Subject: Jet-styled toy quadcopter

Hello,

We make toys and want to add a radio-controlled quadcopter that looks like a twin-finned jet fighter. It is for families who fly indoors or in the garden on a still day. We plan 100,000 a year.

It has to lie ready to fly in our present retail box, 400 × 310 × 85 mm inside, and weigh no more than 80 g. It runs from a single 3.7 V lithium cell, takes 13 W in hover and flies for 0.12 h, about 7 minutes, on a charge. With the cell at 3.7 V it should still lift 1.3 times its own weight, or it will feel lifeless. It answers to our existing 2.4 GHz handset.

It should stand on wheels like an aircraft, with everything but the undercarriage at least 8 mm off the floor, so that it can start from a short carpet. Children will fly it into walls. It should survive a fall from 1 m on to a hard floor, and the airframe should ring the rotors so that fingers and curtains meet it before the blades. It will be tested to EN 71-1.

The owner switches it on with a finger from above. The battery comes out by hand, is charged off the craft, and must not go in the wrong way round. A broken rotor should be easy to change at home, and the owner must be able to tell which rotor belongs where.

Our works does plastics and foam moulding, stamping, die casting, printing, wood and textile work, and electronics assembly. Regular suppliers send us turned, headed and sintered parts, springs, motors, cells and fasteners.

Please send us a design we can tool from.

Regards,
Product manager, flying toys

# The design

**What 65 g in the air asks for**

I set the flying mass at 65 g, well under the 80 g limit, because every gram costs lift and flight time. The weight is 0.065 × 9.81 = 0.64 N, so each rotor hovers at 0.16 N. Lifting 1.3 times the weight takes 0.21 N a rotor.

A 500 mAh cell holds 0.5 × 3.7 = 1.85 Wh. Flying 0.12 h at 13 W uses 1.56 Wh, or 84% of it.

For a hard landing I take ten times the weight on one wheel, 6.4 N. The fall from 1 m has to be tested.

**Fitting four ducts into a jet**

| Question | Chosen | Alternative | Why it loses |
|---|---|---|---|
| Rotor layout | Plus: nose, tail and both wings | X, at the same 87 mm spacing | The front ducts would reach (70, 70), where the swept leading edge is at y = 55 |
| Drive | One spur stage, 12:38 | Rotor on the motor shaft | Hover torque of 1.5 mN·m would need 1.5 / 0.48 = 3.1 A from a 2 A motor |
| Skin | Bead foam, cored to 3 mm | PP shell, 0.75 mm | PP weighs about 675 g/m²; 3 mm of foam weighs 450 g/m² even at 150 g/L |
| Drive mounting | Moulded cross frame | Motors and shafts held in the foam | The gear centres have 0.04 mm of play, which soft foam cannot hold |

The rotor axes lie at x = ±64.5 and y = ±58.5 mm. Rotors of 65 mm turn in 75 mm bores. In plan, the tips clear the round walls by about 5 mm and the flats on the inner sides of the wing ducts by 3 mm.

The skin outboard of the wing rotors lies about 2 mm below their blades, and the booms about 2.5 mm below those of the tail; toward the rear both fall away further. The gear cup keeps the blades from going lower. So the foam rises round these three ducts in a lip 3 mm thick, to 46.5 mm above the floor. The blades reach 43.6 mm, which leaves the lip 2.9 mm above them.

The craft is 340 mm long, 253 mm in span and 80 mm high over the fins. The fins are separate pieces, so each can be moulded flat. They lean out by 15° and are glued into the booms by two tabs.

**Torque from a 7 mm motor**

The motor is a bought 7 × 20 mm coreless type, 20,000 rpm/V and 0.53 ohm, which gives 0.48 mN·m/A.

- Hover is estimated at 12,200 rpm and 1.5 mN·m, for the 0.18 N a rotor that a craft of 75 g would need. At 1.2 A the gear delivers 0.48 × 1.2 × 3.17 × 0.9 = 1.6 mN·m.
- The motor then turns at 38,600 rpm and needs 1.93 + 1.2 × 0.53 = 2.6 V of the 3.7 V.
- Four motors take 4 × 1.2 × 2.57 = 12.3 W, which leaves 0.7 W for the board and losses.
- The 2 A limit gives 2.7 mN·m before no-load losses; I count on 2.5.

The gears are module 0.3. A 12-tooth pinion would be undercut, so it has a profile shift of +0.35 and the gear −0.35. The centre distance is 7.54 mm.

The rotor shaft is 1.45 mm and runs in two bronze bushes whose middles are 5.5 mm apart. A head under the lower bush takes the thrust. The gear stops on the shaft's end, which sets 0.4 mm of end play. With that play taken up, the blades still pass more than 1 mm over the gear cup's rim.

**A frame that holds motors, leads and foam**

One PP moulding has a 52 × 35 mm box, four arms, four gear cups and four motor barrels. The walls of box, arms and cups are 0.75 mm; the barrels are thicker. The arms are channels open below, so the core can draw and the leads can lie inside.

Each barrel is slotted. It grips the motor's front in a 6.91 mm bore, and three barbs close behind the motor's foot.

The foam body drops over the frame, and a key on the frame's roof lets it seat one way only. A top strip clamps it with two screws. The strip's screw wells stand on the frame, so tightening cannot crush the foam; its ends press in by 0.3 mm. A C-shaped slit in the strip makes the power button, over a tall tact switch on the board.

**A pack that fits one way**

The pack is 40 × 22.5 × 10.4 mm with its socket in an off-centre snout. The bay's collar reaches 2.1 mm below the header's pins, so a turned pack stops before it touches them. Two arms latch it, and a pinch frees it. It sits 7 mm aft of centre to balance the long nose.

**Wheels under thin foam**

The wheelbase is 160 mm and the track 141 mm. The wing is only 13 mm wide behind its duct, so each main leg has a 48 mm ribbed foot that leads the load into the boom. Mean pressure on the foam is 6.4 / (48 × 5.5) = 0.024 MPa. The nose leg bridges from the duct wall to a bulkhead.

**Materials and tools for 100,000 a year**

| Pieces | Material | Process | What it asks of the shape |
|---|---|---|---|
| Body, fins | Foam, at most 80 g/L | Beads fused in a shut mould | 1.5° draft in the ducts, pockets open below |
| Frame, bay, top strip | PP | Injection moulding | Thin walls, 1° draft; slides and sleeves for the barrels |
| Pack case and lid, wheels | PP | Injection moulding | Snap parts that can flex |
| Rotors, two of each hand | PP | Injection moulding | Blades 0.75 mm thick, 0.5 mm at the edges |
| Gears | PA6 | Injection moulding | Teeth and shaft bore in one mould half |
| Pinions | Acetal (POM) | Injection moulding | Straight bore and teeth |
| Legs | ABS, which takes glue | Injection moulding | Ribs in place of thick sections |
| Rotor shafts, axles | Stainless steel 304 | Cold heading, knurling | One head, stepped shank |
| Cell pad, barometer pad | Foam | Die cutting | Flat blanks |
| Flight board | FR4 | Etching, reflow | One peg hole out of line, so it seats one way |

Motors, bushes, cell, connectors, switch, lamp, pressure sensor and 12 screws are bought.

**Leads and current**

Two leads leave each motor's foot by a notch, rise between two ribs beside the barrel and run along the arm to a 2.5 A plug under the board. All four motors at 2 A draw 8 A. The pack connector is rated 9 A and the cell 20 × 0.5 = 10 A. A blocked motor could draw about 6 A after losses in cell and leads, so the controller holds each to 2 A and stops all four on a stall.

**Building it and opening it again**

1. Press the bushes into the frame, then push in the motors with their pinions on.
2. Pass the shafts up and press the gears home.
3. Fit the board, plug in the motors and screw on the bay.
4. Lower the body on, add the strip and drive its screws.
5. Glue in the legs with their wheels, then the fins.
6. Screw on the rotors, then close the pack and clip it in.

Four screws under the bay open the way to the board and plugs with the body in place. Each rotor comes off with one screw. Legs and fins are glued and stay.

**Check against the brief**

| Target | Verdict |
|---|---|
| Box 400 × 310 × 85 mm | Met: 340 × 253 × 80 mm |
| 80 g | Met as drawn: 15 + 49 = 64 g; gear covers and duct guards come on top |
| 3.7 V, 13 W in hover | 12.3 W for the motors by calculation; to be tested |
| 0.12 h | 1.56 of 1.85 Wh; to be tested |
| Lift 1.3 times weight at 3.7 V | Estimated 4 × 0.24 / 0.64 = 1.5; to be tested |
| 2.4 GHz handset | Receiver and wire antenna fitted; link to be tested |
| 8 mm off the floor | Met: 9.5 mm under the motor barrels |
| Fall from 1 m, flight into a wall | To be tested |
| Rotors ringed by the airframe, so that fingers meet it first | Met from the side: the nose rotor sits in its duct, and the lips at wings and tail stand 46.5 − 43.6 = 2.9 mm above the blades. Missed from above and below, where the ducts need guards |
| EN 71-1 | To be tested |
| Switched on from above | Met: button in the top strip |
| Pack out by hand, one way only | Met: a pinch frees its two arms, and the collar stops a turned pack 2.1 mm below the pins |
| Charged off the craft | Not shown yet: the USB charge lead, a unit of its own, has still to be designed |
| Rotor change and marking | Met: one screw; one pip for clockwise, two for anticlockwise, under the blades and under the matching gear cup |
| 100,000 a year | Repeated pieces are moulded, headed, die cut or bought; cycle times, mould cavities and assembly hours have to be worked out |

These are the weak spots. The open ducts and gears must be cured, the foam kept light and the balance checked; for the rotor hands, the brief asks only that the owner can tell which belongs where:

- **Blades open from above and below.** The lips meet what comes from the side, but a finger from above can still reach into a duct, and so can one from below. Each duct needs a guard over both its mouths; the spacing of its bars, how it opens for a rotor change, its weight, which the 65 g leaves out, and its cost in lift are still to be settled. The lips may also cost lift. The tests to EN 71-1 and of the lift have to show whether their height is right.
- **Foam density.** The 65 g needs a light bead. Body and fins hold about 190 cm³ of foam, and all else weighs 49 g. At 80 g/L, the most I allow, the foam weighs 15 g and the craft 64 g, which leaves 1 g for gear covers. A dense bead, near 150 g/L, would bring the craft to about 78 g and the lift at 3.7 V to 0.96 / 0.76 = 1.26, below the 1.3 asked for, so it is ruled out.
- **Balance.** The centre of gravity may lie about 2 mm ahead of the rotor centre. This is an estimate to check on the first craft.
- **Rotor hands.** The pips only mark the hand. The wrong rotor still fits.
- **Open gears.** They run dry and can pick up hair and carpet fibres; keeping these out is still missed. Each gear cup needs a cover, for which the rotors may have to move up, and the lips with them. How the cover holds on the cup, and how much room it needs under the blades, has to be worked out.

The gear covers and duct guards are not in the model that follows, and they hold up its release for tooling.

design.py (build123d, millimetres) builds the pieces and their assembly, and ends with product, the parts list, where each made piece names the folder of its shop programs. Its other words: bodies: what moves as one, the first standing still; joins: how the copies of a body hold; joints: a tree, each at 0 in the pose drawn; couples: gears, screws, belts and cables; followers: pushed along until they touch; rolls: how it runs on the floor; cables: drawn only; order: each copy with the way it comes from, and how far; show: about six seconds of the product at work; along: threaded on before the wire is fixed; limbs: a latch, tab or flap that bends as part of its piece; yearly: how many are made in a year; spec: the ratings, loads, sizes and flows of such a product; drives: what moves each axis; balances: it walks, flies, swims or balances. Part 1 of 2:

FILE: design.py
"""Jet-styled toy quadcopter: a foam airframe with four ducts, on a moulded cross frame with four geared drives."""
import functools
import math
from bisect import bisect
from itertools import accumulate

from build123d import *


# ---- Layout: x to the nose, y to the left wing, z above the floor
ROTOR_X, ROTOR_Y = 64.5, 58.5
STATIONS = {"nose": (ROTOR_X, 0, 0), "left": (0, ROTOR_Y, 90), "tail": (-ROTOR_X, 0, 180), "right": (0, -ROTOR_Y, 270)}  # x, y, heading of the arm
BLADE_ANGLE = {"nose": -6, "left": 65, "tail": -6, "right": 65}
CLOCKWISE = ("nose", "tail")
SLOPE = math.tan(math.radians(1))  # draft of the plastic pieces
DEEP_SLOPE = math.tan(math.radians(0.6))  # draft of their ribs, posts and bores

FOAM_SLOPE = math.tan(math.radians(1.5))
FOAM_WALL = 3
DUCT_R, DUCT_WAIST = 37.5, 32
BELLS = {"nose": (42, 0, 27), "left": (35.5, 4.3, 17), "tail": (35, 5.8, 20), "right": (35.5, 4.3, 17)}  # a duct's mouth: height, pitch, flare
LIP_Z = 46.5  # top of the lips round the wing and tail ducts, above the blades
GROOVE_W, GROOVE_DEEP = 1.2, 0.5
WING_Z = 31.2
WING_BASE, WING_TOP = (WING_Z, 0, 0), (39.4, 0.075, -0.012)  # planes: height on the axis, rise along x, rise along y
WING_RIM = [(-50.5, 40), (84, 40), (3, 128), (-55.5, 94.5), (-50.5, 78)]
WING_CROWN = [(-48, 40), (77, 40), (1.5, 121), (-51.5, 92), (-47.5, 77.5)]
WING_CORNERS = [0, 0, 6, 5, 20]
WING_LINES = [[(66, 55), (65, 52.5), (6, 112)], [(9.5, 112), (-12.5, 112)], [(-9, 112), (5, 95)], [(52, 50.5), (36, 65)],
              [(-46, 93), (-44, 82), (-23.5, 94.5), (-27.5, 103)], [(-45.5, 91), (-26.5, 101)], [(-45.5, 55), (-45.5, 74), (-33, 74)]]
WING_ROOM = [(-30, 50), (70.4, 50), (2.4, 123.9), (-30, 105.3)], [(-29.7, 50.3), (65.7, 50.3), (1.3, 120), (-29.7, 102.5)], [1, 1, 3, 1]  # rim, crown, corners
TAIL_BASE, TAIL_TOP = (34.6, 0.055, 0), (39.6, 0.055, -0.02)
TAIL_RIM = [(-104, 29), (-70, 47), (-67, 50), (-113, 88), (-134.5, 76.5), (-121, 35)]
TAIL_CROWN = [(-104, 30), (-71, 47), (-71.5, 49.5), (-113.5, 85), (-132, 75), (-119.5, 36.5)]
TAIL_CORNERS = [0, 0, 0, 6, 5, 4]
TAIL_LINES = [[(-124, 54.5), (-76, 54.5)], [(-81, 54.5), (-122, 82)], [(-131, 69.5), (-109, 82.5)], [(-114.5, 54.5), (-129, 78)]]
BOOM_TOP = [(-116, 32), (-50, 39.2)]
DECK_TOP = [(-20, 42.4), (22, 45.4), (60, 46), (107, 44), (134.5, 41)]
DECK_UNDER = [(134.5, 38), (132.5, 36), (111.5, 23), (20, 23), (-30, 24), (-70, 25.2), (-100, 26.5), (-116, 28.8)]
DECK_PLAN = [(134.4, 35), (96, 35), (60, 44), (20, 51.5), (-115.9, 51.5), (-115.9, 37), (-109, 30)]
DECK_EDGE, LIP_CORNER, BOOM_CHAMFER, BOOM_BILGE = 1.2, 3, 2.5, ((40, 24), (52, 31.3))
DECK_LINES = [[(-29, 4.5), (-16, 8.5), (15, 8.5), (28, 4.5)], [(-33, 16), (33, 16)], *([(x, 8.5), (x, 16)] for x in (-16, 0, 11, 16)), [(21, 6.7), (21, 16)],
              [(-31, 13.5), (-21, 13.5), (-19.7, 12.4), (-19.7, 10.8), (-21, 9.7), (-31, 9.7)], *([(x, 9), (x, 36)] for x in (108, 115, 129)), [(94, 20), (108, 20)], [(85, 29.5), (108, 29.5)]]
DECK_ROOMS = [[(95, 32), (60, 40), (20, 47), (-54, 42), (-60, 30)], [(90, 15), (130.7, 15), (130.7, 32.1), (90, 32.1)]]  # under the spine and under an intake
# rows: x, y0, y1, z0, z1, fullness above and below, height of the widest line
NOSE = [(98, -15, 15, 20.5, 54, (2.6, 3), 32), (120, -15, 15, 20, 54, (2.6, 3), 32), (140, -14.2, 14.2, 20.5, 51.5, (2.4, 2.5), 32), (160, -12.7, 12.7, 21, 48, (2.2, 2.4), 31.5),
        (178, -10.3, 10.3, 22, 43.5, (2.1, 2.3), 31), (193, -7.4, 7.4, 24, 38.7, (2, 2), 30.5), (201, -5, 5, 25.8, 35.2, (2, 2), 30.5)]
NOSE_TIP, RADOME_X, NOSE_LEAN = 206.5, 193.5, 0.15
CANOPY = [(99, -7, 7, 42, 57, (2, 2), 50), (110, -9.3, 9.3, 40, 60, (2, 2), 49.5), (124, -10.3, 10.3, 38, 62, (2, 2), 48), (137, -10.3, 10.3, 36, 62, (2, 2), 46),
          (150, -9.5, 9.5, 35, 58.5, (2, 2), 44), (161, -8.3, 8.3, 35, 53.5, (2, 2), 42), (170, -6, 6, 35, 48, (2, 2), 40.5), (177, -3, 3, 37, 42.5, (2, 2), 39.5)]
CANOPY_FRAMES, RING_W = (136.5, 158.5), 2
FAIRING = [(22, 24, 40, 29, 43, (2.6, 5), 34), (31, 24, 48, 29, 46.5, (2.6, 5), 34), (41, 25, 52.5, 29.5, 49, (2.6, 6), 34), (62, 27, 52, 30, 48.5, (3.2, 8), 34), (80, 27, 48.7, 30.2, 46.5, (3.7, 8), 34),
           (97, 26, 44.5, 30.2, 44.5, (3.9, 8), 33.5), (109, 26, 40.5, 30.2, 40.5, (3.2, 6), 33), (119, 28, 34, 30.4, 36.5, (2.4, 3), 32.5)]
FAIRING_RINGS, FAIRING_LINE = (40, 59.5, 63.5, 97.5), [(63.5, 41.3), (97.5, 42)]
FAIRING_ROOMS = [(41, 47.9), (47.5, 47), (55, 49.2), (55, 53), (41, 53)], [(94.3, 40.4), (100.3, 35.2), (108, 35.2), (108, 45), (94.3, 45)]  # behind and before the skirt
SKIRT_R, SKIRT_HEM = 49.8, ((33, 23.5), (55, 18))  # round the nose duct; y and z along its lower edge
STUB_AT, STUB_TURN, STUB_ROOT, STUB_TIP, STUB_Z = (63.8, 55.4), -47.5, (21, 6), (6, 4.6), 18.5
NOZZLE_Y, NOZZLE_Z = 16, 30
NOZZLE = [(-80, 12.2), (-106, 12.6), (-106.5, 12), (-107.7, 12), (-108.2, 12.6), (-110, 12.4), (-114, 10.7), (-129, 7.7), (-130.5, 6)]  # x, radius
NOZZLE_ROOM = [(-125, 8.2), (-114, 10.4), (-108, 11.9), (-92, 12.2)]  # x and outer radius along a nozzle's pocket
FLUTES, WEB_X, WEB_Z = 12, -114, (25, 35.5)
ROOF_Z, PORT_W, SADDLE_W = 38.5, (27, 8.5), 10  # the frame's seat; its ports to the nose and tail ducts and to the wing ducts
FLAT_Y, FLAT_Z, FLAT_FLARE = 23, 41.5, 1.5  # the flat in a wing duct's inner wall, and the foot and slope of its chamfer
NOTCH_AT, NOTCH, NOTCH_Z = (30.6, 16.1), 1.2, 31  # in the nose duct's wall; it runs out below
NOSE_LAND = (20.3, 0.032, 0)  # the plane that trims the lower edges of the cored nose

# ---- Fins
FIN_AT, FIN_LEAN, FIN_T = (-78, 44.3), 15, 4.6
FIN_RIM = [(-24.6, -8), (32, -8), (-8.7, 45.5), (-29.3, 45.5)]  # along x and up the span, from the middle of the root
FIN_CROWN = [(-23, -8), (29, -8), (-9.5, 44.1), (-27.7, 44.1)]
FIN_CORNERS = [0, 0, 2.5, 2.5]
FIN_LINES = [[(-18.5, 1), (-24, 40), (-9, 40), (17, 5)], [(-14.5, 40), (3, 3.5)], [(-20, 14), (-5, 20)], [(-1.5, 13), (8, 17.5)], [(-10.5, 32), (-4, 34.5)]]
FIN_SINK, FIN_SOLE, FIN_TABS, FIN_TAB = 0.5, (50.5, 6), (-14, 12.5), (7, 3.4, 3.5)

# ---- Screws: pan head, for plastics
SCREW_D, SCREW_HEAD, PILOT_D, CLEAR_D, BOSS_D, WELL_D = 1.4, (2.7, 1.16), 1.1, 1.6, 3.1, 3.1
SHORT_SCREW, LONG_SCREW = 4, 5

# ---- Drive: one spur stage, tooth counts
MODULE, PINION_Z, GEAR_Z, SHIFT, BACKLASH, MESH_PLAY = 0.3, 12, 38, 0.35, 0.06, 0.04
CENTRES, RATIO = MODULE * (PINION_Z + GEAR_Z) / 2 + MESH_PLAY, GEAR_Z / PINION_Z
MOTOR_D, MOTOR_L, MOTOR_SHAFT_D, MOTOR_SHAFT_L = 7, 20, 1, 4  # 720 coreless motor
PINION_W, GEAR_W, GEAR_WEB = 3, 2, 0.9
SHAFT_D, SHAFT_KNURL, SHAFT_HEAD, BUSH = 1.45, 1.35, (2.6, 0.5), (1.5, 3, 1.5)  # bush: bore, outside, length
PRESS, PINION_PRESS, PLUG_PRESS, END_PLAY = 0.09, 0.05, 0.02, 0.35
SPIGOT_D, SPIGOT_FLAT, GEAR_HUB_D, GEAR_STOP = 3.2, 1.3, 2.9, 0.7
MARK, MARK_PITCH, MARK_R = (1.2, 0.3), 2, 14  # one pip under a clockwise rotor and under its pod, two for the other hand

# ---- Cross frame
WALL = 0.75
FRAME_Z, ARM_Z, ARM_W = 28, (30.5, 37.5), (7, 3.2)  # lower edge; an arm's heights, and its widths there
BOX = (52, 35, 6)
WINDOWS = [((8.6, 11.4, 2), (8.6, 9.9)), ((6.6, 9, 2), (20.8, 8.8))]  # size and place in a quarter of the roof
CROSS_AT, CROSS_T, CROSS_Z = 3.3, 0.86, 35.2  # ribs that carry each arm's sides across the roof
DECK_Z, SHOULDER_Z, RIM_Z = 35, 36, 38.2
POD_R, RIM_R = (7.6, 5.1), (7.1, 4.5)  # round the rotor and round the motor
MOTOR_Z, PINION_HOLE = DECK_Z - WALL, 5.4  # the pinion comes up through the deck
BARREL_D, BARREL_Z, TUBE_D = 9.4, 9.5, 4.8
BUSH_Z = (26.5, 32)  # the upper bush is sunk, so that the gear has a long hub
BARREL_SLIT_Z, MOTOR_BARB = 26.5, 0.23
SLOT_Y, SLOT_W, SLOT_Z = 1.9, 1.2, (14.5, 23)
CHANNEL_X, CHANNEL_W, CHANNEL_Z = -14.3, (4, 2.2), 14
LUG, LUG_Z = (7, 17.4, 2), 34
EYE_X, EYE_D, EYE_Z = 9.3, (3.6, 1.3), 33
COMB_X, COMB_GAP, COMB_BOSS = -20, 1.4, (4, 8, 1.2)
KEY_X, KEY = 8.5, (4.5, 4.5, 2.2)  # on the roof: the body goes on one way only

# ---- Heights along a rotor's axis
HUB_TOP, HUB_D, HEAD_SINK = 44, 4.8, 0.8
BUSH_TOP = BUSH_Z[1] + BUSH[2]
GEAR_FOOT = BUSH_TOP + END_PLAY
TEETH_Z = DECK_Z + 0.7
SCREW_SEAT = HUB_TOP - HEAD_SINK
SPIGOT_TOP, BORE_TOP = SCREW_SEAT - WALL, SCREW_SEAT - SHORT_SCREW - 0.5
SHAFT_TOP = BORE_TOP - GEAR_STOP
HUB_FOOT = TEETH_Z + GEAR_W + 0.1
# a blade's stations: radius, leading and trailing edge across it, and their depths under the hub's top
BLADE = [(1.2, -1.6, 1.5, 0.6, 1.6), (4.8, -2, 3.7, 0.75, 2.5), (8.3, -2.4, 7.2, 0.9, 4), (30.8, -3.6, 4.2, 1.5, 3.6), (32, -3.2, 3.7, 1.6, 3.45), (32.6, -2.3, 2.8, 1.65, 3.05)]
BLADES, BLADE_T, BLADE_EDGE, CAMBER = 3, 0.75, 0.5, 0.06

# ---- Flight board, lamp, pack and bay
BOARD, BOARD_T, BOARD_Z = (36, 25, 2), 0.8, 32.2
BOARD_SCREWS, BOARD_PEGS, PEG_D = [(15, -10), (-15, 10)], [(15, 8), (-15, -10)], 1.4  # one peg stands out of line: the board seats one way only
BOARD_TOP = BOARD_Z + BOARD_T
SOCKET_AT = {"nose": (10.5, -3), "left": (0, 9.5), "tail": (-10.5, 3), "right": (0, -9.5)}
SOCKET, PLUG, SOCKET_PITCH = (4.5, 4.2, 1.55), (3.7, 3.2, 1.2), 1.2  # Molex Pico-EZmate, 2 poles
HEADER, HEADER_PITCH, HEADER_PIN = (2.5, 5.1), 2.54, (1, 3.5)
SWITCH, SWITCH_KNOB, SWITCH_TRAVEL = (4.5, 4.5, 3), (2.4, 7), 0.25
BAROMETER_AT, BAROMETER, PAD, PAD_CORNER = (6.2, -6), (2.5, 2, 0.95), (4.8, 4.4, 3), 0.8  # Bosch BMP280
ANTENNA_AT = (-16.3, -5)
LAMP, LAMP_FLANGE, LAMP_AT, LAMP_LEG, LAMP_LEG_X, LAMP_PITCH = (3, 5.3), (3.8, 1), (22.7, 24.8), 0.5, 16.9, 2.54  # T-1 LED; x and z of its back
BAY_Z, BAY_SCREWS = 22, [(x, y) for x in (17, -17) for y in (15.4, -15.4)]
COLLAR_Z, COLLAR_GAP, COLLAR_OPEN, GUIDE_RAMP = 16.5, 1.1, 34, 2.5
VENT, VENTS = (5.5, 18, 1.5), range(-20, 10, 7)
LAMP_VENT, LAMP_VENT_X = (3.4, 20, 1.5), 22  # lets the lamp be seen from below
CELL, CELL_END, CELL_PAD, CELL_PAD_CORNER = (37, 20, 8), (4, 4.5), (20, 10, 1.5), 2  # the protection circuit lies in the thin end
PACK, PACK_X, PACK_PLAY, PACK_WALL, PACK_CORNER, LID_CHAMFER = (40, 22.5, 10.4), -7, 0.25, 0.7, 1.3, 0.3
PACK_SOCKET, SNOUT_Y, SOCKET_PLAY = (3.2, 5.6, 4.5), 3.5, 0.1  # the socket's snout stands off centre: it keys the pack in the collar, and in the cap of its charge lead
SOCKET_ROOM = [size + 2 * SOCKET_PLAY for size in PACK_SOCKET[:2]]
SOCKET_X, SNOUT_X, SNOUT_W = (PACK[0] + SOCKET_ROOM[0]) / 2, PACK[0] / 2 + SOCKET_ROOM[0] + PACK_WALL, SOCKET_ROOM[1] + 2 * PACK_WALL
PACK_Z, LID_Z, CELL_X, HEADER_AT = BAY_Z - PACK[2], PACK[2] - PACK_WALL, -0.4, (PACK_X + SOCKET_X, SNOUT_Y)
LATCH_X, LATCH_W, LATCH_T, LATCH_GAP, LATCH_SEAT, BARB, BARB_RAMP = 3, 8, 0.9, 1.3, 1.1, 0.8, 2.2  # the pack's two arms
GRIP_Z, GRIP_R = (2.5, 4.3, 6.1), 0.45
CATCH_X, CATCH_W, CATCH, CATCH_Z, LOOP_BAR = (-13, 13), 3, (0.6, 1.5), LID_Z - 3.5, 1  # the lid's loops, and the wedges that they snap over

# ---- Top strip
STRIP, STRIP_T, STRIP_Z, STRIP_PITCH, STRIP_SCREW_X = (43, 8, 0.6), 1, 44.2, 4, 16
STRIP_SQUEEZE, STRIP_FREE = 0.3, 22  # its ends press into the foam, and its middle lies free
BOSS_TOP_D, BOSS_RISE, BUTTON_D, SLIT_W, NECK_W, NECK_X = 10.4, 0.25, 4, 0.95, 2.3, 4.8
BUTTON_T, BUTTON_SWING, PIP_D, PIP_X = 0.75, 2.5, 1.1, -0.5
PIP_Z = BOARD_TOP + SWITCH[2] + SWITCH_KNOB[1]

# ---- Undercarriage
WHEEL_R, WHEEL_W, WHEEL_HUB, WHEEL_RIM, SPOKES = 6.6, 2.4, (3.6, 3), 1.3, 4
AXLE_D, AXLE_KNURL, AXLE_L, AXLE_HEAD, AXLE_PLAY, FORK_HOLE = 1.4, 1.5, 5.6, (2.4, 0.4), 0.25, 1.48
LEG_T, PLATE_T, RIB_T, FORK_GAP, FORK_R = 1, 0.9, 1.15, 3.5, 2.2
MAIN_AT, MAIN_PLATE, MAIN_DOOR, MAIN_PEGS, MAIN_PEG = (-42.5, 70.5), (9, 12, 1.5), (1.8, 11, 17), ((0, 3.5), (0, -3.5)), (2, 1.2)
MAIN_FOOT, MAIN_RIB = (5.5, 48, 1.5), (3.5, 0.6)  # a ribbed foot leads the leg's load past the wing's thin strip, into the boom; the rib's depth in the middle and at its ends
CHEEK_SLOT, CHEEK_SLOT_Z = (4.5, 1), 11.2
NOSE_WHEEL_X, BELLY_Z, BULKHEAD_X, NOSE_LUG, NOSE_FOOT, NOSE_RIB = 117.5, 21.5, 146.5, (6, 3), 14, 5.6
CHIN_X, CHIN_R, CHIN_Z = 135.5, 8.5, 15.6


# ---------------------------------------------------------------- form helpers
def section(x, y0, y1, z0, z1, above, below, mid, open_below):
    """A station across x: two superelliptic halves that meet at the widest line, or the upper one on drafted sides."""
    y, half, edges = (y0 + y1) / 2, (y1 - y0) / 2, []
    if open_below:
        out = FOAM_SLOPE * (mid - 15)
        edges += Wire.make_polygon([(x, y0, mid), (x, y0 - out, 15), (x, y1 + out, 15), (x, y1, mid)], close=False).edges()
    for high, power in ((z1 - mid, above), (z0 - mid, below))[:2 - open_below]:
        turns = [k * math.pi / 400 for k in range(401)]
        fine = [Vector(x, y + half * math.copysign(abs(math.cos(t)) ** (2 / power), math.cos(t)), mid + high * round(math.sin(t), 12) ** (2 / power)) for t in turns]
        run = [0, *accumulate((b - a).length for a, b in zip(fine, fine[1:]))]
        spots = [(bisect(run, s := run[-1] * k / 12) - 1, s) for k in range(1, 12)]
        points = [fine[0], *(fine[i] + (fine[i + 1] - fine[i]) * ((s - run[i]) / (run[i + 1] - run[i])) for i, s in spots), fine[-1]]
        ways = [Vector(0, 0, way * high).normalized() * (run[-1] / 12) for way in (1, -1)]
        edges.append(Edge.make_spline(points, ways, parameters=list(range(13)), scale=False))
    return Wire(edges)


def faired(rows, count):
    """Rows at even steps, on curves through the given ones that never overshoot."""
    steps = [math.hypot(b[0] - a[0], max(abs(v - u) for u, v in zip(a[1:5], b[1:5]))) for a, b in zip(rows, rows[1:])]
    rates = [[(v - u) / h for u, v in zip(a, b)] for a, b, h in zip(rows, rows[1:], steps)]
    slopes = [rates[0], *([2 * p * q / (p + q) if p * q > 0 else 0 for p, q in zip(a, b)] for a, b in zip(rates, rates[1:])), rates[-1]]
    for i in range(count):
        s, k = i * sum(steps) / (count - 1), 0
        while k < len(steps) - 1 and s > steps[k]:
            s, k = s - steps[k], k + 1
        t, h = s / steps[k], steps[k]
        yield [(1 + 2 * t) * (1 - t) ** 2 * a + t * (1 - t) ** 2 * h * p + t * t * (3 - 2 * t) * b + t * t * (t - 1) * h * q for a, b, p, q in zip(rows[k], rows[k + 1], slopes[k], slopes[k + 1])]


def hull(rows, under=0.0, tip=None, count=16, open_below=False):
    """A smooth solid through rows, lying `under` beneath their skin; a dome closes it at x = tip."""
    rows = [(x, y0 + under, y1 - under, z0 + under, z1 - under, *n, mid) for x, y0, y1, z0, z1, n, mid in rows]
    if tip:
        x, y0, y1, z0, z1, above, below, mid = rows[-1]
        rows += [(x + (tip - under - x) * along, y0 * f, y1 * f, mid + (z0 - mid) * f, mid + (z1 - mid) * f, above, below, mid) for along, f in ((0.5, 0.75), (0.85, 0.45), (1, 0.15))]
    return Solid.make_loft([section(*row, open_below) for row in faired(rows, count)])


def rounded_outline(points, radii):
    """A closed outline through coplanar points, with a radius at each corner."""
    points, ends = [Vector(p) for p in points], []
    for before, p, after, r in zip(points[-1:] + points, points, points[1:] + points[:1], radii):
        a, b = (before - p).normalized(), (after - p).normalized()
        reach = r / math.tan(math.radians(a.get_angle(b)) / 2)
        ends.append((p + a * reach, -a, p + b * reach))
    edges = []
    for (start, way, end), following in zip(ends, ends[1:] + ends[:1]):
        edges += [Edge.make_tangent_arc(start, way, end)] if start != end else []
        edges.append(Edge.make_line(end, following[0]))
    return Wire(edges)


def level(plane, x, y):
    return plane[0] + plane[1] * x + plane[2] * y


def sunk(plane, depth):
    return (plane[0] - depth, *plane[1:])


def panel(rim, crown, radii, base, top):
    """A flying surface: rounded from its rim, in the plane base, up to its crown, in the plane top."""
    layers = []
    for inset, rise in ((0, 0), (0.08, 0.35), (0.28, 0.66), (0.6, 0.89), (1, 1)):
        plan = [(a[0] + (b[0] - a[0]) * inset, a[1] + (b[1] - a[1]) * inset) for a, b in zip(rim, crown)]
        layers.append(rounded_outline([(x, y, level(base, x, y) * (1 - rise) + level(top, x, y) * rise) for x, y in plan], [r * (1 - 0.3 * inset) for r in radii]))
    return Solid.make_loft(layers)


def strokes(lines, width=GROOVE_W):
    """Panel lines as a sketch."""
    with BuildSketch(mode=Mode.PRIVATE) as drawn:
        for line in lines:
            for a, b in zip(map(Vector, line), map(Vector, line[1:])):
                with Locations((a + b) / 2):
                    SlotCenterToCenter((b - a).length, width, rotation=math.degrees(math.atan2((b - a).Y, (b - a).X)))
    return drawn.sketch


def scribe(lines, floor):
    """The cutter for panel lines: everything over them, down to the solid floor."""
    with BuildPart(mode=Mode.PRIVATE) as cutter:
        extrude(strokes(lines), amount=70, dir=(0, 0, 1))
        add(floor, mode=Mode.SUBTRACT)
    return cutter.part


def under_plane(top):
    """Everything that lies under a plane."""
    plane = Plane((0, 0, top[0]), z_dir=(-top[1], -top[2], 1))
    return Solid.extrude(Face.make_rect(600, 600, plane), (0, 0, -80))


def rings(stations, width, floor):
    """The cutter for grooves round a hull."""
    return [Solid.make_box(width, 140, 70, Plane((x - width / 2, -70, 0))).cut(floor) for x in stations]


def both_sides(points):
    return points + [(x, -y) for x, y in reversed(points)]


def turned(profile, at=(0, 0, 0)):
    """A solid of revolution about z from (radius, z) points."""
    return Pos(at) * Solid.revolve(Face(Wire.make_polygon([(r, 0, z) for r, z in profile])), 360, Axis.Z)


def taper(d, z0, z1, at=(0, 0), slope=SLOPE):
    """A drafted round that is d across at z0 and narrows toward z1."""
    return turned([(0, z0), (d / 2, z0), (d / 2 - slope * abs(z1 - z0), z1), (0, z1)], (*at, 0))


def block(length, width, r, z0, z1, at=(0, 0), slope=SLOPE):
    """A drafted block with round corners that has its size at z0 and narrows toward z1."""
    def outline(z, less):
        x, y = length / 2 - less, width / 2 - less
        return rounded_outline([(at[0] + i * x, at[1] + j * y, z) for i, j in ((1, 1), (-1, 1), (-1, -1), (1, -1))], [max(r - less, 0.1) if r else 0] * 4)
    return Solid.make_loft([outline(z0, 0), outline(z1, slope * abs(z1 - z0))], ruled=True)


def prism(plan, z0=0, z1=70):
    return Solid.extrude(Face(Wire.make_polygon([(x, y, z0) for x, y in plan])), (0, 0, z1 - z0))


def pocket(plan, z0=20, z1=62):
    """A drafted room that has its plan at z0 and narrows upward."""
    with BuildPart(mode=Mode.PRIVATE) as room:
        with BuildSketch(Plane.XY.offset(z0)):
            Polygon(*plan, align=None)
        extrude(amount=z1 - z0, dir=(0, 0, 1), taper=1)
    return room.part


def pair(shape):
    return [shape, shape.mirror(Plane.XZ)]


def quarters(x, y):
    return [(i * x, j * y) for i in (1, -1) for j in (1, -1)]


def boom_z(x):
    (x0, z0), (x1, z1) = BOOM_TOP
    return z0 + (z1 - z0) * (x - x0) / (x1 - x0)


BOOM_PITCH = math.degrees(math.atan(boom_z(1) - boom_z(0)))
FIN_Z = boom_z(FIN_AT[0]) - FIN_SINK
STRIP_PLANE = Plane.XY.offset(STRIP_Z).rotated((0, -STRIP_PITCH, 0))
AT = {name: Pos(x, y) * Rot(0, 0, heading) for name, (x, y, heading) in STATIONS.items()}  # a drive's own axes: the motor lies toward -x


# ---------------------------------------------------------------- foam airframe
def deck_slab(under=None):
    """The side view of spine, tail booms and intakes, drawn across the craft; or all that lies so far under its top."""
    with BuildPart(mode=Mode.PRIVATE) as slab:
        with BuildSketch(Plane.XZ):
            with BuildLine():
                boom = Line(*BOOM_TOP)
                Spline(BOOM_TOP[1], *DECK_TOP, tangents=(boom % 1, (1, -0.13)))
                Polyline(DECK_TOP[-1], *([(DECK_TOP[-1][0], 5), (BOOM_TOP[0][0], 5)] if under else DECK_UNDER), BOOM_TOP[0])
            make_face()
        extrude(amount=60, both=True)
    return Pos(0, 0, -(under or 0)) * slab.part


def deck():
    with BuildPart(mode=Mode.PRIVATE) as part:
        plan = both_sides(DECK_PLAN)
        extrude(Face(rounded_outline(plan, [LIP_CORNER, *[0] * (len(plan) - 2), LIP_CORNER])), amount=60, dir=(0, 0, 1))
        add(deck_slab(), mode=Mode.INTERSECT)
        intakes = part.faces().sort_by(SortBy.AREA)[-1].edges().filter_by(lambda e: e.bounding_box().min.X > DECK_PLAN[1][0] - 1)
        fillet(intakes, DECK_EDGE)
        # the booms' shoulders slope down to wing and tailplane, and their undersides up
        edge_y, x = DECK_PLAN[3][1], BOOM_TOP[0][0] - 5
        shoulder = [(x, y, boom_z(x) + z) for y, z in ((edge_y - BOOM_CHAMFER - 1, 1), (edge_y + 1, 1), (edge_y + 1, -BOOM_CHAMFER - 1))]
        add(pair(Solid.extrude(Face(Wire.make_polygon(shoulder)), (100, 0, boom_z(100) - boom_z(0)))), mode=Mode.SUBTRACT)
        (y0, z0), (y1, z1) = BOOM_BILGE
        bilge = [(-20, y0, z0), (-20, y1, z1), (-20, y1, z0 - 5), (-20, y0, z0 - 5)]
        add(pair(Solid.extrude(Face(Wire.make_polygon(bilge)), (-100, 0, 0)) & under_plane(sunk(TAIL_BASE, -0.3))), mode=Mode.SUBTRACT)
        add(scribe(DECK_LINES + [[(x, -y) for x, y in line] for line in DECK_LINES], deck_slab(GROOVE_DEEP)), mode=Mode.SUBTRACT)
    return part.part


def nose():
    with BuildPart(mode=Mode.PRIVATE) as canopy:
        add(hull(CANOPY))
        add(rings(CANOPY_FRAMES, RING_W, hull(CANOPY, GROOVE_DEEP)), mode=Mode.SUBTRACT)
    with BuildPart(mode=Mode.PRIVATE) as part:
        add(hull(NOSE, tip=NOSE_TIP, count=36))
        add(rings([RADOME_X], RING_W, hull(NOSE, GROOVE_DEEP)), mode=Mode.SUBTRACT)
        add(canopy.part)
        add(taper(2 * DUCT_R, BELLS["nose"][0] - 4, 70, (ROTOR_X, 0), slope=-NOSE_LEAN), mode=Mode.SUBTRACT)
    return part.part


def fairing():
    with BuildPart(mode=Mode.PRIVATE) as part:
        add(hull(FAIRING))
        floor = [hull(FAIRING, GROOVE_DEEP), under_plane(sunk(WING_BASE, -8))]
        add(scribe([[(x, 20), (x, 60)] for x in FAIRING_RINGS] + [FAIRING_LINE], floor), mode=Mode.SUBTRACT)
    return part.part


def nozzle():
    with BuildPart(mode=Mode.PRIVATE) as part:
        with BuildSketch(Plane.XY):
            Polygon((NOZZLE[0][0], 0), *NOZZLE, (NOZZLE[-1][0], 0), align=None)
        revolve(axis=Axis.X)
        (x0, r0), (x1, r1) = NOZZLE[-3:-1]
        flute = Solid.make_cylinder(1.3, x0 - x1 + 2, Plane((x0 - 0.5, r0 + 0.75, 0), z_dir=(x1 - x0, r1 - r0, 0)))
        add([Rot(360 * (k + 0.5) / FLUTES, 0, 0) * flute for k in range(FLUTES)], mode=Mode.SUBTRACT)
    return Pos(0, NOZZLE_Y, NOZZLE_Z) * part.part


def duct(x, y):
    """A duct's bore, drafted both ways from its waist."""
    return turned([(0, 10), (DUCT_R + FOAM_SLOPE * (DUCT_WAIST - 10), 10), (DUCT_R, DUCT_WAIST), (DUCT_R + FOAM_SLOPE * (70 - DUCT_WAIST), 70), (0, 70)], (x, y, 0))


def bell(name, more=0.0):
    """The flare at a duct's mouth, pitched as the skin round it; with `more`, the wall round it."""
    z, pitch, flare = BELLS[name]
    return Pos(*STATIONS[name][:2], z) * Rot(0, -pitch, 0) * taper(2 * (DUCT_R - 1 + more), -1 / math.tan(math.radians(flare)), 16, slope=-math.tan(math.radians(flare)))


def lip(name):
    """The foam that rises round a rotor to above its blades, drawn solid: the duct is cut through it."""
    return taper(2 * (DUCT_R + FOAM_SLOPE * (LIP_Z - DUCT_WAIST) + FOAM_WALL), LIP_Z, BELLS[name][0] - 4, STATIONS[name][:2], -SLOPE)


def flats():
    """What stays of the spine inside the wing ducts."""
    side = [(-18, y, z) for y, z in ((17, 9), (FLAT_Y - FOAM_SLOPE * (DUCT_WAIST - 9), 9), (FLAT_Y, DUCT_WAIST), (FLAT_Y - FOAM_SLOPE * (50 - DUCT_WAIST), 50), (17, 50))]
    mouth = Pos(0, ROTOR_Y, FLAT_Z) * Rot(0, -BELLS["left"][1], 0) * taper(2 * (ROTOR_Y - FLAT_Y - FLAT_FLARE), -1, 12, slope=-FLAT_FLARE)
    return pair(Solid.extrude(Face(Wire.make_polygon(side)), (36, 0, 0)).cut(mouth))


@functools.cache
def skin():
    """The airframe's outer shape, with its ducts and panel lines."""
    with BuildPart(mode=Mode.PRIVATE) as wing:
        add(panel(WING_RIM, WING_CROWN, WING_CORNERS, WING_BASE, WING_TOP))
        add(scribe(WING_LINES, under_plane(sunk(WING_TOP, GROOVE_DEEP))), mode=Mode.SUBTRACT)
        for z, size in ((WING_Z, STUB_ROOT), (STUB_Z, STUB_TIP)):
            with BuildSketch(Plane.XY.offset(z)), Locations(STUB_AT):
                RectangleRounded(*size, 2, rotation=STUB_TURN)
        loft(ruled=True)
    with BuildPart(mode=Mode.PRIVATE) as tailplane:
        add(panel(TAIL_RIM, TAIL_CROWN, TAIL_CORNERS, TAIL_BASE, TAIL_TOP))
        add(scribe(TAIL_LINES, under_plane(sunk(TAIL_TOP, GROOVE_DEEP))), mode=Mode.SUBTRACT)
    with BuildPart(mode=Mode.PRIVATE) as skirt:
        add(taper(2 * SKIRT_R, WING_Z + 0.5, 15, (ROTOR_X, 0), FOAM_SLOPE))
        with BuildSketch(Plane.YZ.offset(ROTOR_X)):
            Polygon(*SKIRT_HEM, *((y, WING_Z + 1) for y, _ in reversed(SKIRT_HEM)), align=None)
        extrude(amount=SKIRT_R, both=True, mode=Mode.INTERSECT)
    with BuildPart(mode=Mode.PRIVATE) as part:
        add(deck())
        for side in (skirt.part, wing.part, tailplane.part, fairing()):
            add(pair(side))
        add([bell(name).cut(*flats()) for name in STATIONS], mode=Mode.SUBTRACT)
        add(block(16, 10, 1.5, *WEB_Z, (WEB_X + 8, 0)))
        add(pair(nozzle()))
        add([lip(name) for name in ("left", "tail", "right")])
        add(nose())
        add([duct(x, y).cut(*flats()) for x, y, _ in STATIONS.values()], mode=Mode.SUBTRACT)
        add(pair(block(NOTCH, NOTCH, 0.3, 15, NOTCH_Z, NOTCH_AT)), mode=Mode.SUBTRACT)
    return part.part


def coring():
    """The pockets in the underside, between the duct walls, the bulkhead and the frame's saddle."""
    spine, intake = DECK_ROOMS
    with BuildPart(mode=Mode.PRIVATE) as rooms:
        add([pocket(both_sides(spine)), *pair(pocket(intake))])
        add(deck_slab(FOAM_WALL), mode=Mode.INTERSECT)
        in_fairing, (root, tip) = hull(FAIRING[1:7], FOAM_WALL, open_below=True), FAIRING_ROOMS
        add([*pair(in_fairing & taper(2 * (SKIRT_R - FOAM_WALL), 10, 60, (ROTOR_X, 0))), *pair(in_fairing & pocket(tip, 28))])
        add(pair(pocket(root) & under_plane(sunk(WING_TOP, FOAM_WALL + 0.1))))
        behind_flats = block(DUCT_R, 2 * (FLAT_Y - FOAM_WALL) + 0.3, 0, 10, 70)
        add([bell(name, FOAM_WALL - 0.2).cut(behind_flats) for name in STATIONS], mode=Mode.SUBTRACT)
        in_nozzle = hull([(x, NOZZLE_Y - r, NOZZLE_Y + r, NOZZLE_Z - r, NOZZLE_Z + r, (2, 2), NOZZLE_Z) for x, r in NOZZLE_ROOM], FOAM_WALL, count=8, open_below=True)
        add(pair(in_nozzle & pocket(both_sides([(-80, 30), (NOZZLE_ROOM[0][0] + 0.1, 30)]), 15)))
        over_stub = Pos(*STUB_AT) * Rot(0, 0, STUB_TURN) * block(STUB_ROOT[0] + 0.6, STUB_ROOT[1] + 0.6, 2, 25, 60, slope=-FOAM_SLOPE)
        add(pair(panel(*WING_ROOM, sunk(WING_BASE, 0.2), sunk(WING_TOP, FOAM_WALL)).cut(over_stub, taper(2 * SKIRT_R + 0.3, 25, 60, (ROTOR_X, 0), -SLOPE))))
        add(hull(NOSE, FOAM_WALL, open_below=True).fuse(under_plane(NOSE_LAND) & prism(both_sides([(NOSE_TIP, 16), (NOSE[0][0], 16)]), 15)) & pocket(both_sides([(RADOME_X + 4, 20), (90, 20)]), 15))
        add(hull(CANOPY[:7], FOAM_WALL, open_below=True))
        add([taper(2 * (DUCT_R + FOAM_WALL - 0.15), 10, 70, (x, y), -SLOPE).cut(behind_flats) for x, y, _ in STATIONS.values()], mode=Mode.SUBTRACT)
        add(taper(2 * (DUCT_R + FOAM_WALL), BELLS["nose"][0] - 4, 70, (ROTOR_X, 0), -NOSE_LEAN) & prism(both_sides([(120, 16), (90, 16)])), mode=Mode.SUBTRACT)
        add(block(60, SADDLE_W, 0, ROOF_Z, 50, slope=-FOAM_SLOPE), mode=Mode.SUBTRACT)
        add(block(FOAM_WALL, 31, 0, BELLY_Z - 2, 70, (BULKHEAD_X, 0), slope=-SLOPE), mode=Mode.SUBTRACT)
    return rooms.part


def fin_tab(x):
    root = boom_z(x) - boom_z(0)
    return block(*FIN_TAB[:2], 0, root + 0.5, root - FIN_TAB[2], (x, 0), slope=0.04)


@functools.cache
def make_body():
    with BuildPart() as body:
        add(skin())
        add(coring(), mode=Mode.SUBTRACT)
        # the frame's seat, with a port to each duct
        add([block(BOX[0] + 1, BOX[1] + 1, BOX[2], 15, ROOF_Z), block(2 * ROTOR_X - DUCT_R, PORT_W[0], 0, 15, ROOF_Z), block(PORT_W[1], 2 * ROTOR_Y - DUCT_R, 0, 15, ROOF_Z)], mode=Mode.SUBTRACT)
        add(block(KEY[0] + 0.6, KEY[1] + 0.6, 1, ROOF_Z, ROOF_Z + KEY[2] + 0.1, (KEY_X, 0), 0.1), mode=Mode.SUBTRACT)
        # the top strip's bed, and holes for its wells and its button
        for length, deep in ((STRIP[0] + 0.4, STRIP_T - STRIP_SQUEEZE), (STRIP_FREE, STRIP_T)):
            with BuildSketch(STRIP_PLANE.offset(-deep)):
                RectangleRounded(length, STRIP[1] + 0.4, STRIP[2])
                Circle(BOSS_TOP_D / 2 + 0.2)
            extrude(amount=3, mode=Mode.SUBTRACT)
        add([taper(WELL_D + 2 * STRIP_T + 0.2, 47, 37, (x, 0)) for x in (STRIP_SCREW_X, -STRIP_SCREW_X)], mode=Mode.SUBTRACT)
        add(taper(BUTTON_D + 2 * SLIT_W + 0.7, 47, 37), mode=Mode.SUBTRACT)
        # each fin's bed, with a pocket for each tab
        seat = Pos(*FIN_AT, FIN_Z)
        add(pair(seat * Rot(0, -BOOM_PITCH, 0) * block(*FIN_SOLE, 0.5, 0, 2, (-0.6, 0), slope=-FOAM_SLOPE)), mode=Mode.SUBTRACT)
        add([shape for x in FIN_TABS for shape in pair(seat * fin_tab(x))], mode=Mode.SUBTRACT)
        # seats and peg holes for the undercarriage
        add(prism(both_sides([(BULKHEAD_X + 5, 10), (ROTOR_X + DUCT_R - 3, 10)]), 10, BELLY_Z), mode=Mode.SUBTRACT)
        add(pair(block(MAIN_FOOT[0] + 0.5, MAIN_FOOT[1] + 0.5, MAIN_FOOT[2], 20, WING_Z, MAIN_AT)), mode=Mode.SUBTRACT)
        add([shape for x, y in MAIN_PEGS for shape in pair(taper(MAIN_PEG[0], WING_Z, WING_Z + MAIN_PEG[1], (MAIN_AT[0] + x, MAIN_AT[1] + y)))], mode=Mode.SUBTRACT)
    return body.part


FIN_PLANE = Plane((0, 0, 0), x_dir=(1, 0, 0), z_dir=Vector(0, -1, 0).rotate(Axis.X, -FIN_LEAN))  # the left fin's middle: x along the craft, y up the span


@functools.cache
def make_left_fin():
    top = (FIN_T / 2, 0, -0.012)
    with BuildPart(mode=Mode.PRIVATE) as blade:
        add(panel(FIN_RIM, FIN_CROWN, FIN_CORNERS, (0, 0, 0), top))
        add(scribe(FIN_LINES, under_plane(sunk(top, 0.35))), mode=Mode.SUBTRACT)
        mirror(about=Plane.XY)
    with BuildPart() as fin:
        add(FIN_PLANE.location * blade.part)
        split(bisect_by=Plane.XY.rotated((0, -BOOM_PITCH, 0)))
        add([fin_tab(x) for x in FIN_TABS])
    return fin.part


def make_right_fin():
    with BuildPart() as fin:
        add(mirror(make_left_fin(), about=Plane.XZ, mode=Mode.PRIVATE))
    return fin.part


# ---------------------------------------------------------------- cross frame
def pear(radii, z0, z1, less=0.0, slope=SLOPE):
    """A pod's outline round rotor and motor, narrowing from z0 toward z1."""
    def outline(z, inset):
        big, small = radii[0] - inset, radii[1] - inset
        sin = (big - small) / CENTRES
        cos = math.sqrt(1 - sin * sin)
        a, b = Vector(-big * sin, big * cos, z), Vector(-CENTRES - small * sin, small * cos, z)
        c, d = Vector(b.X, -b.Y, z), Vector(a.X, -a.Y, z)
        return Wire([Edge.make_line(a, b), Edge.make_three_point_arc(b, (-CENTRES - small, 0, z), c), Edge.make_line(c, d), Edge.make_three_point_arc(d, (big, 0, z), a)])
    return Solid.make_loft([outline(z0, less), outline(z1, less + slope * abs(z1 - z0))], ruled=True)


def arm(x0, x1, less=0.0):
    """An arm's ridged section from x0 to x1; with `less`, the channel inside it, open below."""
    (low, high), (foot, ridge) = ARM_Z, (w / 2 - less * 1.04 for w in ARM_W)
    ridge += (foot - ridge) * less / (high - low)
    skirt = [(foot + 0.1, FRAME_Z - 1)] if less else []
    half = [*skirt, (foot, low), (ridge, high - less)]
    outline = rounded_outline([(x0, y, z) for y, z in half + [(-y, z) for y, z in reversed(half)]], [0] * (len(half) - 1) + [1.2 - less] * 2 + [0] * (len(half) - 1))
    return Solid.extrude(Face(outline), (x1 - x0, 0, 0))


def arm_root(name):
    """Where a station's arm meets the box, in the drive's own axes."""
    x, y, _ = STATIONS[name]
    return BOX[0] / 2 - abs(x) if x else BOX[1] / 2 - abs(y)


def barrel_slots(reach=0.0):
    """The two slots that let a motor's barrel spring."""
    with BuildPart(mode=Mode.PRIVATE) as slots:
        with BuildSketch(Plane.YZ.offset(-CENTRES)), Locations(*((y, sum(SLOT_Z) / 2) for y in (SLOT_Y, -SLOT_Y))):
            SlotOverall(SLOT_Z[1] - SLOT_Z[0], SLOT_W, rotation=90)
        extrude(amount=BARREL_D / 2 + 0.5 + reach)
    return slots.part


def motor_seat():
    """The bore for a 7 mm motor: a lead-in, a drafted length that grips the can's front, and three ribs whose barbs close behind its foot."""
    r, grip, foot = (MOTOR_D - PRESS) / 2, MOTOR_Z - 1.5, MOTOR_Z - MOTOR_L
    mouth = r + DEEP_SLOPE * (grip - BARREL_Z - 0.4)
    bore = turned([(0, BARREL_Z - 1), (mouth + 0.15, BARREL_Z - 1), (mouth + 0.15, BARREL_Z), (mouth, BARREL_Z + 0.4), (r - DEEP_SLOPE * (MOTOR_Z - grip), MOTOR_Z), (0, MOTOR_Z)])
    crest = [(foot - 1.8, 0.35), (foot - 0.35, -MOTOR_BARB), (foot - 0.05, -MOTOR_BARB), (foot + 0.25, 0.06), (foot + 6.5, 0), (grip - 7, 0), (grip, 0.15)]  # height, and how far it stands back from r
    rib = Solid.make_loft([Wire.make_circle(0.4, Plane((r + 0.4 + back, 0, z))) for z, back in crest], ruled=True)
    return Pos(-CENTRES, 0, 0) * bore.cut(*(Rot(0, 0, turn) * rib for turn in (0, 120, 240)))


def lugs(less=0.0):
    """The arched hoods on a pod's sides; with `less`, the room inside them, open below."""
    length, width, r = LUG
    with BuildPart(mode=Mode.PRIVATE) as part:
        add(block(length - 2 * less, width + 1, 0, FRAME_Z, LUG_Z - less))
        fillet(part.edges().filter_by(Axis.Y).group_by(Axis.Z)[-1], r - less)
        add(taper(width - 2 * less, FRAME_Z, LUG_Z), mode=Mode.INTERSECT)
    return part.part


def pip(z, x, y):
    """A mark of a rotor's hand, on a face that looks down."""
    return taper(MARK[0], z + 0.2, z - MARK[1], (x, y), 0.3)


def pod(name):
    """One arm with its gear cup, bearing tube and motor barrel."""
    root, motor = arm_root(name), (-CENTRES, 0)
    with BuildPart(mode=Mode.PRIVATE) as part:
        add([pear(POD_R, FRAME_Z, SHOULDER_Z), pear(RIM_R, SHOULDER_Z, RIM_Z), lugs()])
        add(arm(root - WALL / 2, -CENTRES - 2))
        add(block(*COMB_BOSS[:2], COMB_BOSS[0] / 2 - 0.1, ARM_Z[0], ARM_Z[0] + COMB_BOSS[2], (COMB_X, 0)))
        if name == "nose":
            add([taper(EYE_D[0], FRAME_Z, EYE_Z, (EYE_X, 0)), block(2, 2, 0, FRAME_Z, EYE_Z - 0.3, (POD_R[0], 0))])
            add(taper(EYE_D[1], EYE_Z, FRAME_Z, (EYE_X, 0), DEEP_SLOPE), mode=Mode.SUBTRACT)
        add(pear(RIM_R, RIM_Z, DECK_Z, WALL), mode=Mode.SUBTRACT)
        add([taper(2 * (POD_R[0] - WALL), FRAME_Z, MOTOR_Z), lugs(WALL)], mode=Mode.SUBTRACT)
        add([pip(MOTOR_Z, POD_R[0] - 3, y) for y in ((0,) if name in CLOCKWISE else (MARK_PITCH / 2, -MARK_PITCH / 2))])
        add(arm(root - WALL, CHANNEL_X + 1, WALL) & block(2 * (CHANNEL_X - root), 20, 0, FRAME_Z - 1, ARM_Z[1], (root, 0)), mode=Mode.SUBTRACT)
        add(block(WALL, ARM_W[0], 0, ARM_Z[1], ARM_Z[0], (COMB_X, 0), 0.009) & arm(root, 0, WALL / 2) & prism(both_sides([(0, 5), (root, 5)]), ARM_Z[0]))  # a comb for the leads
        add(block(2, COMB_GAP, 0, FRAME_Z, ARM_Z[1] - 2, (COMB_X, 0)), mode=Mode.SUBTRACT)
        add([taper(BARREL_D + 0.4, MOTOR_Z, BARREL_Z, motor), taper(TUBE_D + 0.1, MOTOR_Z, BUSH_Z[0]), block(2, 2, 0, MOTOR_Z, BUSH_Z[0] + 0.3, (-TUBE_D / 2, 0))])
        # the leads leave by a notch in the barrel's foot and rise between two ribs, along a slit that lets the barrel open
        add(block(4, CHANNEL_W[0] + 0.2, 0, ARM_Z[0] + 0.5, CHANNEL_Z, (CHANNEL_X + 2, 0), DEEP_SLOPE))
        back = -CENTRES - BARREL_D / 2
        add(block(4, CHANNEL_W[1], 0, BARREL_Z - 1, ARM_Z[1] - 2, (back - 2.2, 0), DEEP_SLOPE), mode=Mode.SUBTRACT)
        add([block(4, CHANNEL_W[1] + 0.4, 0, BARREL_Z - 1, CHANNEL_Z - 0.5, (back, 0)), block(4, CHANNEL_W[1], 0, BARREL_Z - 1, BARREL_SLIT_Z, (back, 0), DEEP_SLOPE)], mode=Mode.SUBTRACT)
        add([motor_seat(), barrel_slots(), taper(PINION_HOLE, DECK_Z + 0.1, MOTOR_Z - 0.1, motor)], mode=Mode.SUBTRACT)
        r, well, (lower, upper) = (BUSH[1] - PRESS) / 2, GEAR_HUB_D / 2 + 0.25, BUSH_Z
        add(turned([(0, lower), (r + 0.2, lower), (r, lower + 0.3), (r, lower + BUSH[2]), (r - 0.35, lower + BUSH[2]), (r - 0.4, upper),
                    (r, upper), (r, BUSH_TOP - 0.2), (well, BUSH_TOP + 0.2), (well + 0.03, DECK_Z), (0, DECK_Z)]), mode=Mode.SUBTRACT)
    return part.part

def cross_ribs(span, clear):
    """Two ribs from wall to wall along x, which pass over the board and drop to the arms' lower edge beside it."""
    with BuildPart(mode=Mode.PRIVATE) as ribs:
        with BuildSketch(Plane.XZ):
            half = [(clear / 2 + 0.6, CROSS_Z), (span / 2 - WALL - 1, ARM_Z[0]), (span / 2, ARM_Z[0]), (span / 2, ROOF_Z)]
            Polygon(*half, *((-x, z) for x, z in reversed(half)), align=None)
        extrude(amount=2 * CROSS_AT, both=True)
        add(Compound(pair(block(span - WALL - 0.2, CROSS_T, 0, ROOF_Z - WALL, FRAME_Z, (0, CROSS_AT), 0.009))), mode=Mode.INTERSECT)
    return ribs.solids()


@functools.cache
def make_frame():
    under = ROOF_Z - WALL
    with BuildPart() as frame:
        add(block(*BOX, FRAME_Z, ROOF_Z))
        add(block(BOX[0] - 2 * WALL, BOX[1] - 2 * WALL, BOX[2] - WALL, FRAME_Z, under), mode=Mode.SUBTRACT)
        for name, at in AT.items():
            add(at * arm(arm_root(name) - 2, arm_root(name) + 1, WALL), mode=Mode.SUBTRACT)
            add(at * pod(name))
        add([*cross_ribs(BOX[0], BOARD[0]), *(Rot(0, 0, 90) * rib for rib in cross_ribs(BOX[1], BOARD[1]))])
        add([block(*size, ROOF_Z + 0.1, under - 0.1, at) for size, place in WINDOWS for at in quarters(*place)], mode=Mode.SUBTRACT)
        add(taper(SWITCH_KNOB[0] + 0.8, ROOF_Z + 0.1, under - 0.1), mode=Mode.SUBTRACT)
        add(block(*KEY[:2], 1, ROOF_Z, ROOF_Z + KEY[2], (KEY_X, 0), 0.1))
        add(block(KEY[0] - 2 * WALL, KEY[1] - 2 * WALL, 0.5, under, under + KEY[2], (KEY_X, 0), 0.1), mode=Mode.SUBTRACT)
        # posts for the strip, the board and the bay
        strip_posts = [(STRIP_SCREW_X, 0), (-STRIP_SCREW_X, 0)]
        for places, foot, d in ((strip_posts, BOARD_TOP + 1.2, BOSS_D), (BOARD_SCREWS, BOARD_TOP, BOSS_D), (BOARD_PEGS, BOARD_TOP, BOSS_D - 0.7), (BAY_SCREWS, FRAME_Z, BOSS_D + 0.3)):
            add([taper(d, under, foot, at) for at in places])
        add([taper(PEG_D, BOARD_TOP, BOARD_Z - 0.4, at, 0.05) for at in BOARD_PEGS])
        add([taper(PILOT_D + 0.08, BOARD_TOP, ROOF_Z + 1, at, 0.012) for at in strip_posts + BOARD_SCREWS], mode=Mode.SUBTRACT)
        add([taper(PILOT_D + 0.05, FRAME_Z, FRAME_Z + SHORT_SCREW, at, 0.012) for at in BAY_SCREWS], mode=Mode.SUBTRACT)
        add([taper(1.6, ROOF_Z, FRAME_Z + SHORT_SCREW + WALL, at) for at in BAY_SCREWS], mode=Mode.SUBTRACT)
    return frame.part


# ---------------------------------------------------------------- drive
def toothed(teeth, shift):
    """The outline of an involute spur gear of 20 degrees, with a tooth on +x."""
    pressure, pitch_r = math.radians(20), MODULE * teeth / 2
    base, root, tip = pitch_r * math.cos(pressure), pitch_r + MODULE * (shift - 1.25), pitch_r + MODULE * (shift + 1)
    involute = lambda a: math.tan(a) - a
    half = lambda r: (MODULE * (math.pi / 2 + 2 * shift * math.tan(pressure)) - BACKLASH / 2) / (2 * pitch_r) + involute(pressure) - involute(math.acos(min(base / r, 1)))
    at = lambda r, a: Vector(r * math.cos(a), r * math.sin(a))
    start, step, edges = max(base, root), 2 * math.pi / teeth, []
    radii = [start + (tip - start) * f for f in (0, 0.15, 0.4, 0.7, 1)]
    for a in (k * step for k in range(teeth)):
        for side in (-1, 1):
            edges.append(Edge.make_spline([at(r, a + side * half(r)) for r in radii]))
            edges += [Edge.make_line(at(root, a + side * half(start)), at(start, a + side * half(start)))] if root < start else []
        edges.append(Edge.make_three_point_arc(at(tip, a - half(tip)), at(tip, a), at(tip, a + half(tip))))
        edges.append(Edge.make_three_point_arc(at(root, a + half(start)), at(root, a + step / 2), at(root, a + step - half(start))))
    return Face(Wire(edges))


def make_pinion():
    """Pressed on by a flat anvil, which stops on the end of the motor's shaft."""
    r = (MOTOR_SHAFT_D - PINION_PRESS) / 2
    with BuildPart() as pinion:
        extrude(toothed(PINION_Z, SHIFT), amount=PINION_W, dir=(0, 0, 1))
        add(turned([(0, 0), (r + 0.2, 0), (r, 0.3), (r, PINION_W), (0, PINION_W)]), mode=Mode.SUBTRACT)
    return pinion.part


def spigot(play=0.0):
    """The gear's spigot, whose flat drives the rotor."""
    with BuildPart(mode=Mode.PRIVATE) as part:
        add(turned([(0, TEETH_Z), (SPIGOT_D / 2 + play, TEETH_Z), (SPIGOT_D / 2 + play, SPIGOT_TOP - 0.3), (SPIGOT_D / 2 + play - 0.2, SPIGOT_TOP), (0, SPIGOT_TOP)]))
        add(block(2, 4, 0, SPIGOT_TOP - 2.8 + 2 * play, HUB_TOP, (SPIGOT_FLAT + play + 1, 0), 0), mode=Mode.SUBTRACT)
    return part.part


def make_gear():
    """Drawn at its height on the rotor's axis. The floor of its bore stops on the shaft's end, which sets the end play."""
    r, top = (SHAFT_KNURL - PRESS) / 2, TEETH_Z + GEAR_W
    with BuildPart() as gear:
        extrude(Pos(0, 0, TEETH_Z) * toothed(GEAR_Z, -SHIFT), amount=GEAR_W, dir=(0, 0, 1))
        add(taper(MODULE * (GEAR_Z - 8.5), top, TEETH_Z + GEAR_WEB, slope=0.1), mode=Mode.SUBTRACT)
        add([spigot(), taper(GEAR_HUB_D, TEETH_Z, GEAR_FOOT)])
        add([turned([(0, GEAR_FOOT), (r + 0.2, GEAR_FOOT), (r, GEAR_FOOT + 0.3), (r, SHAFT_TOP), (0, SHAFT_TOP)]), taper(PILOT_D, BORE_TOP, SPIGOT_TOP, slope=0)], mode=Mode.SUBTRACT)
    return gear.part


def pin_profile(head, first, step, second, length):
    """A headed pin, from the face under its head: one diameter up to the step, and a smaller one beyond it."""
    (across, high), a, b = head, first / 2, second / 2
    return [(0, -high), (across / 2 - 0.2, -high), (across / 2, 0.2 - high), (across / 2, 0), (a, 0), (a, step), (b, step + 0.15), (b, length - 0.3), (b - 0.2, length), (0, length)]


# A knurl is drawn at its pitch diameter; its crests stand 0.1 larger
SHAFT_FOOT = BUSH_Z[0] - 0.05
SHAFT_PROFILE = pin_profile(SHAFT_HEAD, SHAFT_D, BUSH_TOP - SHAFT_FOOT, SHAFT_KNURL, SHAFT_TOP - SHAFT_FOOT)
AXLE_PROFILE = pin_profile(AXLE_HEAD, AXLE_KNURL, LEG_T + 0.05, AXLE_D, AXLE_L)


def make_rotor_shaft():
    """The head bears the rotor's thrust. The knurled end passes the bushes, and the gear is pressed home on it."""
    with BuildPart() as shaft:
        with BuildSketch(Plane.XZ):
            Polygon(*SHAFT_PROFILE, align=None)
        revolve(axis=Axis.Z)
    return shaft.part


def camber_line(r, lead, trail, lead_deep, trail_deep, lift=0.0, crown=0.0):
    """Three points of a blade station's arc."""
    return [Vector(r, lead, HUB_TOP - lead_deep + lift), Vector(r, (lead + trail) / 2, HUB_TOP - (lead_deep + trail_deep) / 2 + CAMBER * (trail - lead) + crown), Vector(r, trail, HUB_TOP - trail_deep + lift)]


def blade_pips(r):
    """A pip under the middle of each blade of the clockwise rotor, at radius r."""
    inner, outer = (camber_line(*row, crown=-BLADE_T / 2)[1] for row in BLADE[2:4])
    at = inner + (outer - inner) * ((r - inner.X) / (outer.X - inner.X))
    return [Rot(0, 0, 360 * k / BLADES) * pip(at.Z + 0.1, at.X, at.Y) for k in range(BLADES)]


@functools.cache
def make_clockwise_rotor():
    """Drawn at its height on the rotor's axis."""
    stations = []
    for row in BLADE:
        back, face = (camber_line(*row, side * BLADE_EDGE / 2, side * BLADE_T / 2) for side in (1, -1))
        stations.append(Wire([Edge.make_three_point_arc(*back), Edge.make_line(back[2], face[2]), Edge.make_three_point_arc(*face[::-1]), Edge.make_line(face[0], back[0])]))
    with BuildPart() as rotor:
        add(turned([(0, HUB_FOOT), (HUB_D / 2 - 0.04, HUB_FOOT), (HUB_D / 2, HUB_TOP - 2.8), (HUB_D / 2, HUB_TOP - 0.2), (HUB_D / 2 - 0.2, HUB_TOP), (0, HUB_TOP)]))
        with PolarLocations(0, BLADES):
            add(Solid.make_loft(stations, ruled=True))
        add(blade_pips(MARK_R))
        add([spigot(0.03), taper(CLEAR_D, HUB_FOOT, HUB_TOP, slope=0), taper(SCREW_HEAD[0] + 0.3, HUB_TOP + 0.1, SCREW_SEAT), taper(SPIGOT_D + 0.35, HUB_FOOT, HUB_FOOT + 0.4, slope=0.6)], mode=Mode.SUBTRACT)
    return rotor.part


def make_anticlockwise_rotor():
    with BuildPart() as rotor:
        add(mirror(make_clockwise_rotor(), about=Plane.XZ, mode=Mode.PRIVATE))
        add([shape.mirror(Plane.XZ) for shape in blade_pips(MARK_R + MARK_PITCH)])
    return rotor.part


# ---------------------------------------------------------------- top strip, bay and pack
def make_top_strip():
    """Clamps the foam to the frame; the C-shaped slit frees the power button."""
    with BuildPart() as strip:
        with BuildSketch():
            RectangleRounded(*STRIP)
        top = STRIP_PLANE.origin.Z
        extrude(amount=70)
        add(taper(BOSS_TOP_D, 0, 70, slope=0))
        slope = math.tan(math.radians(STRIP_PITCH))
        add(under_plane((top, slope, 0)).fuse(under_plane((top + BOSS_RISE, slope, 0)) & taper(BOSS_TOP_D, 0, 70, slope=0)), mode=Mode.INTERSECT)
        split(bisect_by=STRIP_PLANE.offset(-STRIP_T))
        add(under_plane((top + BOSS_RISE - BUTTON_T, slope, 0)) & taper(BOSS_TOP_D - 2 * STRIP_T, 0, 70, slope=0), mode=Mode.SUBTRACT)
        wells = [(STRIP_SCREW_X, 0), (-STRIP_SCREW_X, 0)]
        add([taper(WELL_D + 2 * STRIP_T - 0.1, top + slope * x - STRIP_T / 2, ROOF_Z, (x, y)) for x, y in wells])
        add(taper(PIP_D, top - BUTTON_T / 2, PIP_Z, (PIP_X, 0), 0.2))
        add([taper(WELL_D - 0.15, ROOF_Z + STRIP_T, 50, at, -SLOPE) for at in wells] + [taper(CLEAR_D, ROOF_Z - 1, 50, at, 0) for at in wells], mode=Mode.SUBTRACT)
        with BuildSketch(Plane.XY.offset(top - 2)):
            Circle(BUTTON_D / 2 + SLIT_W)
            Circle(BUTTON_D / 2, mode=Mode.SUBTRACT)
            Rectangle(BUTTON_D, NECK_W, align=(Align.MIN, Align.CENTER), mode=Mode.SUBTRACT)
            with Locations(*((NECK_X, side * (NECK_W + SLIT_W) / 2) for side in (1, -1))):
                Rectangle(NECK_X - BUTTON_D / 2 + 0.3, SLIT_W, align=(Align.MAX, Align.CENTER))
        extrude(amount=4, mode=Mode.SUBTRACT)
    return strip.part
